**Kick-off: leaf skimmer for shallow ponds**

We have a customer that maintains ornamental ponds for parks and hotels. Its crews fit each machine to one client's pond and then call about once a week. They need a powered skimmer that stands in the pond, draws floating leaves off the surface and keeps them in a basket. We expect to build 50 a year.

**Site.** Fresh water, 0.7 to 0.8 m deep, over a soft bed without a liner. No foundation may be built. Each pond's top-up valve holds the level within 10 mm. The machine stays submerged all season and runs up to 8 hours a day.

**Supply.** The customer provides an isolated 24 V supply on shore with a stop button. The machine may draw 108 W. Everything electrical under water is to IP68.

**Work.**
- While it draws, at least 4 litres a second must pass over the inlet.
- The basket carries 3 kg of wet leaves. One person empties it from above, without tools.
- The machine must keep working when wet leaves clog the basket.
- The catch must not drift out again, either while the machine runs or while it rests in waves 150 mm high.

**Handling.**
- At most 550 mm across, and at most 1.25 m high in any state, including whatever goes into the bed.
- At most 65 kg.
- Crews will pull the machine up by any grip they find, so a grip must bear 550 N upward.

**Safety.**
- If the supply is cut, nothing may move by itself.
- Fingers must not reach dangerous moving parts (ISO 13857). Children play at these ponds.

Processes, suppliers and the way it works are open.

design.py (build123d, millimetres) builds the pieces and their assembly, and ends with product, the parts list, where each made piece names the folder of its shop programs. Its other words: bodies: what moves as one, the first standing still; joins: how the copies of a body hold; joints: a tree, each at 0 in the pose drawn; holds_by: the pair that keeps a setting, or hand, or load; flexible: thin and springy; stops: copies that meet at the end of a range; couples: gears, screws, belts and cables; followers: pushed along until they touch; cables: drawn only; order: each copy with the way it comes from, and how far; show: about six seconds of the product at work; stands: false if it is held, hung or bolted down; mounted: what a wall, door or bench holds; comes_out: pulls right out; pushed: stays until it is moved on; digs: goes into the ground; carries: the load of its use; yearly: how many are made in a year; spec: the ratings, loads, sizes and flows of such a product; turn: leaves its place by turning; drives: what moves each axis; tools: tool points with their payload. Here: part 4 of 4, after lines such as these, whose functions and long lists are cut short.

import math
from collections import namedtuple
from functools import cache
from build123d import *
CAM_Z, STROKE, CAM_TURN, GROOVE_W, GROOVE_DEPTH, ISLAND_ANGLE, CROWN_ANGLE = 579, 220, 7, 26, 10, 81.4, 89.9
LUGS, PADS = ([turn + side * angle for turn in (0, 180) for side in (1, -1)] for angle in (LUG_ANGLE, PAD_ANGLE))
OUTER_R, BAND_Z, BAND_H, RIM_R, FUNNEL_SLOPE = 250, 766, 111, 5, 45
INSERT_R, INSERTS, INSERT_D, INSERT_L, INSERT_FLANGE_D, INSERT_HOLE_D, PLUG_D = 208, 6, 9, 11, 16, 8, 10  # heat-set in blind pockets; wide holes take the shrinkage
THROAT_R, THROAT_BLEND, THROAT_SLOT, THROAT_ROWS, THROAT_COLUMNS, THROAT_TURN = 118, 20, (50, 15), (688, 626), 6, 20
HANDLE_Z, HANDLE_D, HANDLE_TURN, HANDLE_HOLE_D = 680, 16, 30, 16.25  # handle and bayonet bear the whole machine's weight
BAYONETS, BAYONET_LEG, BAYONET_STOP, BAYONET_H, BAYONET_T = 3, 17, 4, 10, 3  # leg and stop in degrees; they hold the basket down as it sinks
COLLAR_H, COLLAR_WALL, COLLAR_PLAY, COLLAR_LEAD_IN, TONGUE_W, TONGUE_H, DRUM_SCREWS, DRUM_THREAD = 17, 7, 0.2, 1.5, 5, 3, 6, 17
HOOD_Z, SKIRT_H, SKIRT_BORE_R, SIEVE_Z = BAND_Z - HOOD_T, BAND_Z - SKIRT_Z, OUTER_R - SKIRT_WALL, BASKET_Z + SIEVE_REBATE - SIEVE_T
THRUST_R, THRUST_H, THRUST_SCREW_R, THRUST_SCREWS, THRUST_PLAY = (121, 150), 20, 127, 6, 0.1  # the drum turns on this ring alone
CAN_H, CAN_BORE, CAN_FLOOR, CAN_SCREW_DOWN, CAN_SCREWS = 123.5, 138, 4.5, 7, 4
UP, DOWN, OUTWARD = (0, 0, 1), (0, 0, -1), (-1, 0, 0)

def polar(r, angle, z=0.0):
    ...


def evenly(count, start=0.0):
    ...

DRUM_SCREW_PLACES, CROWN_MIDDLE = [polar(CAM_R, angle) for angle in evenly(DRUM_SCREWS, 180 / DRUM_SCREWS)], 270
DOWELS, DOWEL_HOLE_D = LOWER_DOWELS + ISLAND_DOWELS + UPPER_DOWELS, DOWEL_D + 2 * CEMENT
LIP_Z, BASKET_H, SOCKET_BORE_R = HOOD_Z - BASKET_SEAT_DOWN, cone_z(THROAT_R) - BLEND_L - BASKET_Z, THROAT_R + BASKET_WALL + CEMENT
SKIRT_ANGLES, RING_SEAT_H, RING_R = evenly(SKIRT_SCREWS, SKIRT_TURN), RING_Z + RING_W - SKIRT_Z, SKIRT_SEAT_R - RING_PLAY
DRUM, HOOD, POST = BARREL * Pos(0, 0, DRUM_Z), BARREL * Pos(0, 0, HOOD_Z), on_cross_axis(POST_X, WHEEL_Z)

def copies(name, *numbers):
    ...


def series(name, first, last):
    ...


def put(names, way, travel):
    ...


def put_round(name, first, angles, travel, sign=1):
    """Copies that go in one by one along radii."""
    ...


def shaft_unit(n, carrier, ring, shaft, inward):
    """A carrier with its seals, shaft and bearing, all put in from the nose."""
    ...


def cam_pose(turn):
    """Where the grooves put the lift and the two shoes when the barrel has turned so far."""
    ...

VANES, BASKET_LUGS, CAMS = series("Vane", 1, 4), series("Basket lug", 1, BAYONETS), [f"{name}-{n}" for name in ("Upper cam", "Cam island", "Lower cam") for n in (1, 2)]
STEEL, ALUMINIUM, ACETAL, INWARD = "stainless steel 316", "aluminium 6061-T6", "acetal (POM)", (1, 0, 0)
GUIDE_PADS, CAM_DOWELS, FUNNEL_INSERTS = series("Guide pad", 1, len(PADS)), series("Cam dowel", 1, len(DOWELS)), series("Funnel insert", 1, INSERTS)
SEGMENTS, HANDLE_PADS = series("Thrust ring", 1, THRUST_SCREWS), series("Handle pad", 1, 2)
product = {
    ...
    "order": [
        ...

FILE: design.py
        {"group": "cross unit", "steps": [*shaft_unit(2, "Bearing carrier-1", "Carrier O-ring-1", "Cross shaft-1", INWARD), put("Key-1", DOWN, 10)]},
        {"group": "bracket", "steps": [{"put": ["Board bracket-1"]}, put(series("Standoff", 1, 4), (0, 1, 0), 10)]},
        {"group": "can", "steps": [{"put": ["Can-1"]}, put("Can lip-1", DOWN, 15)]},
        {"group": "platform", "steps": [{"put": ["Deck-1"]}, put("Apron-1", DOWN, 10), put(series("Apron screw", 1, 4), UP, 35), put(VANES, DOWN, 65), put(series("Vane screw", 1, 4), UP, 35),
                                        put("Duct-1", UP, 15), *put_round("Guide pad", 1, PADS, 15)]},
        {"group": "drum", "steps": [{"put": ["Drum tube-1"]}, put("Drum flange-1", DOWN, 15), *put_round("Lower cam", 1, evenly(2, CAM_TURN + CROWN_MIDDLE), 170),
                                    *put_round("Upper cam", 1, evenly(2, CAM_TURN + CROWN_MIDDLE), 170), *put_round("Cam island", 1, evenly(2, CAM_TURN), 150),
                                    *[put(name, (DRUM * place).z_axis.direction, 20) for name, place in zip(CAM_DOWELS, DOWELS)]]},
        {"group": "basket", "steps": [{"put": ["Basket wall-1"]}, put("Sieve-1", DOWN, 10), put("Basket lip-1", UP, 10), *put_round("Basket lug", 1, evenly(BAYONETS, CAM_TURN), 10),
                                      put(HANDLE_PADS, UP, 105), put("Handle-1", polar(1, THROAT_TURN + HANDLE_TURN), 250), put(series("Handle pin", 1, 2), UP, 105)]},
        *[{"group": f"catch {n}", "steps": [{"put": [f"Catch block-{n}"]}, put(f"Catch pin-{n}", way, 30)]} for n, way in ((1, OUTWARD), (2, INWARD))],
        *[{"group": f"rod {n}", "steps": [{"put": [f"Anchor rod-{n}"]}, put(f"Rod dowel-{n}", UP, 25), put(f"Friction pellet-{n}", INWARD, 10)]} for n in (1, 2, 3)],
        {"group": "base", "steps": [{"put": ["Floor-1"]}, put("Home magnet-1", UP, 10), put("Supply socket-1", UP, 30), put("Socket nut-1", DOWN, 25), put("@rod 1", DOWN, 20), put("@rod 2", DOWN, 20), put("@rod 3", DOWN, 20),
                                    put(series("Shim ring", 1, 3), UP, 10), put(series("Disc spring", 1, 3), UP, 10), put(series("Anchor nut", 1, 3), UP, 20), put(series("Anchor cone", 1, 3), DOWN, 60)]},
        {"group": "wheel plate", "steps": [{"put": ["Wheel plate-1"]}, put("Plain bush-1", OUTWARD, 15), put("Journal seal-1", INWARD, 10)]},
        {"group": "axle", "steps": [{"put": ["Axle-1"]}, put("Wheel bush-1", OUTWARD, 25), put("Axle clip-1", OUTWARD, 20)]},
        {"group": "wheel", "steps": [{"put": ["Face gear-1"]}, put("Front bush-1", INWARD, 20), put("Pinion-1", INWARD, 20), put("@axle", INWARD, 20), put("Wheel seal-1", INWARD, 15),
                                     put("@wheel plate", INWARD, 15), put("Axle screw-1", INWARD, 20)]},
        {"group": "collar", "steps": [{"put": ["Throat collar-1"]}, put("Guide strip-1", UP, 15)]},
        {"group": "hood", "steps": [{"put": ["Skirt-1"]}, put("Hood plate-1", UP, 15), *put_round("Skirt screw", 1, SKIRT_ANGLES, 25),
                                    put("Ring gear-1", DOWN, 115), *put_round("Ring screw", 1, SKIRT_ANGLES, 25)]},
        {"group": "funnel", "steps": [{"put": ["Funnel-1"]}, put(FUNNEL_INSERTS, DOWN, 15), put("Vent plug-1", DOWN, 10)]},
        {"put": ["Gear head-1"]}, put("Cable gland-1", INWARD, 15), put("Head dowel-1", DOWN, 15),
        put("@cross unit", OUTWARD, 65),
        {"put": ["Bevel wheel-1"], "path": [[29, 0, 0], [0, 0, -95]]}, put("Set screw-1", DOWN, 35),
        put("@fan unit", UP, 130),
        {"group": "mount", "steps": [{"put": ["Motor plate-1"]}, put("Pod O-ring-1", DOWN, 15), put("Pod O-ring-2", UP, 10)]},
        put("@mount", DOWN, 15), put(copies("Head screw", 1, 2, 3, 4, 5, 8), DOWN, 45),
        put(["Motor stator-1", "Motor rotor-1"], DOWN, 60), put(series("Motor screw", 1, 4), DOWN, 130),
        put("@bracket", (0, -1, 0), 30), put(copies("Head screw", 6, 7), DOWN, 140),
        put("Control board-1", (0, -1, 0), 25), put(series("Board screw", 1, 4), (0, -1, 0), 25),
        put("@can", DOWN, 130), *put_round("Can screw", 1, evenly(CAN_SCREWS), 30),
        put("Slider-1", OUTWARD, 145), put(series("Carrier screw", 1, 4), OUTWARD, 40),
        put("@platform", UP, 190), put(series("Slider screw", 1, 4), OUTWARD, 40), put(series("Pod screw", 1, 4), DOWN, 20), put("Cable clip-1", DOWN, 30), put("Clip screw-1", DOWN, 30),
        put("Outlet guard-1", UP, 60), put(series("Outlet screw", 1, 4), UP, 65), put("Fan-1", UP, 45), put("Fan washer-1", UP, 25), put("Fan screw-1", UP, 35),
        put("Fan guard-1", UP, 10), put(series("Guard screw", 1, 4), UP, 15),
        put("@drum", UP, 140), put(SEGMENTS, UP, 300), put(series("Thrust screw", 1, THRUST_SCREWS), DOWN, 95),
        put("Catch shoe-1", INWARD, 20), put("Catch shoe-2", OUTWARD, 20),
        put("Sleeve-1", UP, 310), put(series("Sleeve screw", 1, 4), DOWN, 85),
        put("@catch 1", INWARD, 25), put("@catch 2", OUTWARD, 25),
        put("Guide wall-1", INWARD, 60), put(copies("Catch screw", 1, 2), INWARD, 20), put("Guide wall-2", OUTWARD, 80), put(copies("Catch screw", 3, 4), OUTWARD, 20),
        put("Top ring-1", UP, 20), put(series("Wall screw", 9, 16), UP, 35),
        put("@base", DOWN, 30), put(series("Wall screw", 1, 8), DOWN, 35),
        put("Mesh shim-1", OUTWARD, 10), put("@wheel", OUTWARD, 30), put(series("Plate screw", 1, 2), OUTWARD, 35),
        put("@collar", UP, 20), put("@hood", UP, 330), put(series("Drum screw", 1, DRUM_SCREWS), UP, 45),
        put("@funnel", UP, 20), put(series("Funnel washer", 1, INSERTS), DOWN, SKIRT_H), put(series("Funnel screw", 1, INSERTS), DOWN, SKIRT_H + 20),
        {**put("@basket", UP, 305), "turn": {"at": [0, 0, LIP_Z], "axis": UP, "angle": BAYONET_LEG + 0.7}},
    ],
    "show": [{"move": cam_pose(turn), "seconds": 1 / 12, "steady": True} for turn in range(5, 361, 5)],
    "stands": False,
    "mounted": series("Anchor cone", 1, 3),
    "digs": series("Anchor cone", 1, 3),
    "carries": [{"on": ["Sieve-1"], "newtons": 30}],  # a basket of wet leaves
    "spec": {"size": [2 * OUTER_R, 2 * OUTER_R, BAND_Z + BAND_H + RIM_R], "grams": 62000,
             "volts": 24, "watts": 108, "ip": 68,
             "loads": [{"joint": "barrel", "newton_metres": 83}, {"on": "Handle-1", "newtons": 550, "way": UP}]},  # a clogged basket; the whole machine
}
